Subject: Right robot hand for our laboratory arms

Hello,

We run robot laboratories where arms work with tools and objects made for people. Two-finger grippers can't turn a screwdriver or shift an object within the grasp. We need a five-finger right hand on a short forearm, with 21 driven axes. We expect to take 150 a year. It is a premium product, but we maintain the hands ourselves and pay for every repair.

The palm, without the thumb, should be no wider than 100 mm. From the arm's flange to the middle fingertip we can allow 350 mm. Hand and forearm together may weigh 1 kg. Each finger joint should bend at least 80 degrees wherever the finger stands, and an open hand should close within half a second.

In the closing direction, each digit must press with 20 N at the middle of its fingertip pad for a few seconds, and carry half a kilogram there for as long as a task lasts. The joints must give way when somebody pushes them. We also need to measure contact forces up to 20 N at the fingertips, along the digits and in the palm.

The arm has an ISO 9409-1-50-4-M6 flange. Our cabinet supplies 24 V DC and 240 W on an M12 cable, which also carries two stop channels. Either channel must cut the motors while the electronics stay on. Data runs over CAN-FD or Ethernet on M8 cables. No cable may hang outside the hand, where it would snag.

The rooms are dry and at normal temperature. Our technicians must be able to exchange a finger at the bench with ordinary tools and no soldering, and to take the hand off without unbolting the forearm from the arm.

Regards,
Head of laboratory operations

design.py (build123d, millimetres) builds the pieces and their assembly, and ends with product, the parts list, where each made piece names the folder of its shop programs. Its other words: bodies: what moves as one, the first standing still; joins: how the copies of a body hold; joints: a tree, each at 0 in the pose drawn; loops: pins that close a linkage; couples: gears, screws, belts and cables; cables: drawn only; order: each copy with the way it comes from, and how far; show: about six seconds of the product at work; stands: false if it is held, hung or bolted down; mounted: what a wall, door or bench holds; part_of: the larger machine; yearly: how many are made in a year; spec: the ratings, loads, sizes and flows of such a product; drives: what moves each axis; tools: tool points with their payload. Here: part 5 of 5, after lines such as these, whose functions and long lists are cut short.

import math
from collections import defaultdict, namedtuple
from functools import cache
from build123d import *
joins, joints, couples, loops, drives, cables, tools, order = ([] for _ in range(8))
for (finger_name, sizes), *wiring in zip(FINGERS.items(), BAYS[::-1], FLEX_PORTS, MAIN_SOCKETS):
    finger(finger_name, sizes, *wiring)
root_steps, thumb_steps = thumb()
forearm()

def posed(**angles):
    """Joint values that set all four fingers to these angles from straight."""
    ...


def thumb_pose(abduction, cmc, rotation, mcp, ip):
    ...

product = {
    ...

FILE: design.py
    # Rails: the supply inlet brings 24 V, 10 A to the power board (12 A fuse, surge clamp, reverse-polarity switch). From there two rails
    #   cross the wrist plug to the main board: MOTOR 24 V, 10 A, through two switches in series, each held closed by one of the cabinet's
    #   two stop channels, and read back by the controller; LOGIC 24 V, 0.5 A, which stays on and is stepped down to 3.3 V, 1.2 A.
    #   CAN-FD and Ethernet pass from their inlets through the same plug.
    # Buses: six leave the main board, each with 24 V behind a 2 A fuse, ground, 3.3 V and one data line: one a finger (MCP, PIP and DIP
    #   drivers), one to the four spread drivers and the abduction driver, one to the thumb (CMC, rotation, MCP and IP drivers).
    #   The drivers report their currents, and the controller holds each bus to 1 A (2.1 A for a second) and their sum to 10 A.
    # Each of the 21 motors has its own driver board (it trips at 1.8 A; the motors take 0.42, 0.84 and 1.5 A at their peak), which reads the
    #   winding's thermistor and lowers the current from 80 C on. It draws 0.12 W at rest, with the rotor's encoder, the joint's read head and the
    #   link's force sensor. A tip's sensors hang on the DIP or IP driver, the mound's on the rotation driver, the palm's on the ring finger's spread driver.
    # There are no brakes: the joints can be driven backward, and the grasp relaxes when a stop channel opens.
    "cables": cables,
    "order": order,
    "show": [
        {"move": {**posed(spread=(14, 5, -4, -13), MCP=5, PIP=0, DIP=0), **thumb_pose(55, 0, 0, 0, -15)}, "seconds": 1.2},
        {"move": {**posed(spread=0, MCP=65, PIP=75, DIP=50), **thumb_pose(40, 25, 30, 25, 55)}, "seconds": 1.4},
        {"move": {**posed(spread=0, MCP=20, PIP=20, DIP=10), **thumb_pose(0, 60, -30, 15, 10)}, "seconds": 1.1},
        {"move": {"index MCP": 52, "index PIP": 3, "index DIP": -4, **thumb_pose(2, 18, -30, 8, -5)}, "seconds": 1.1},
        {"move": {name: 0 for name in {**posed(spread=0, MCP=0, PIP=0, DIP=0), **thumb_pose(0, 0, 0, 0, 0)}}, "seconds": 1.2},
    ],
    "stands": False,
    "mounted": ["Arm flange-1"],  # by four M6 screws and a dowel, which belong to the arm
    "part_of": "robot arm",
    "spec": {"grams": 890, "volts": 24, "watts": 240, "mates": [["Arm flange-1", "PCD 50"]]},
}
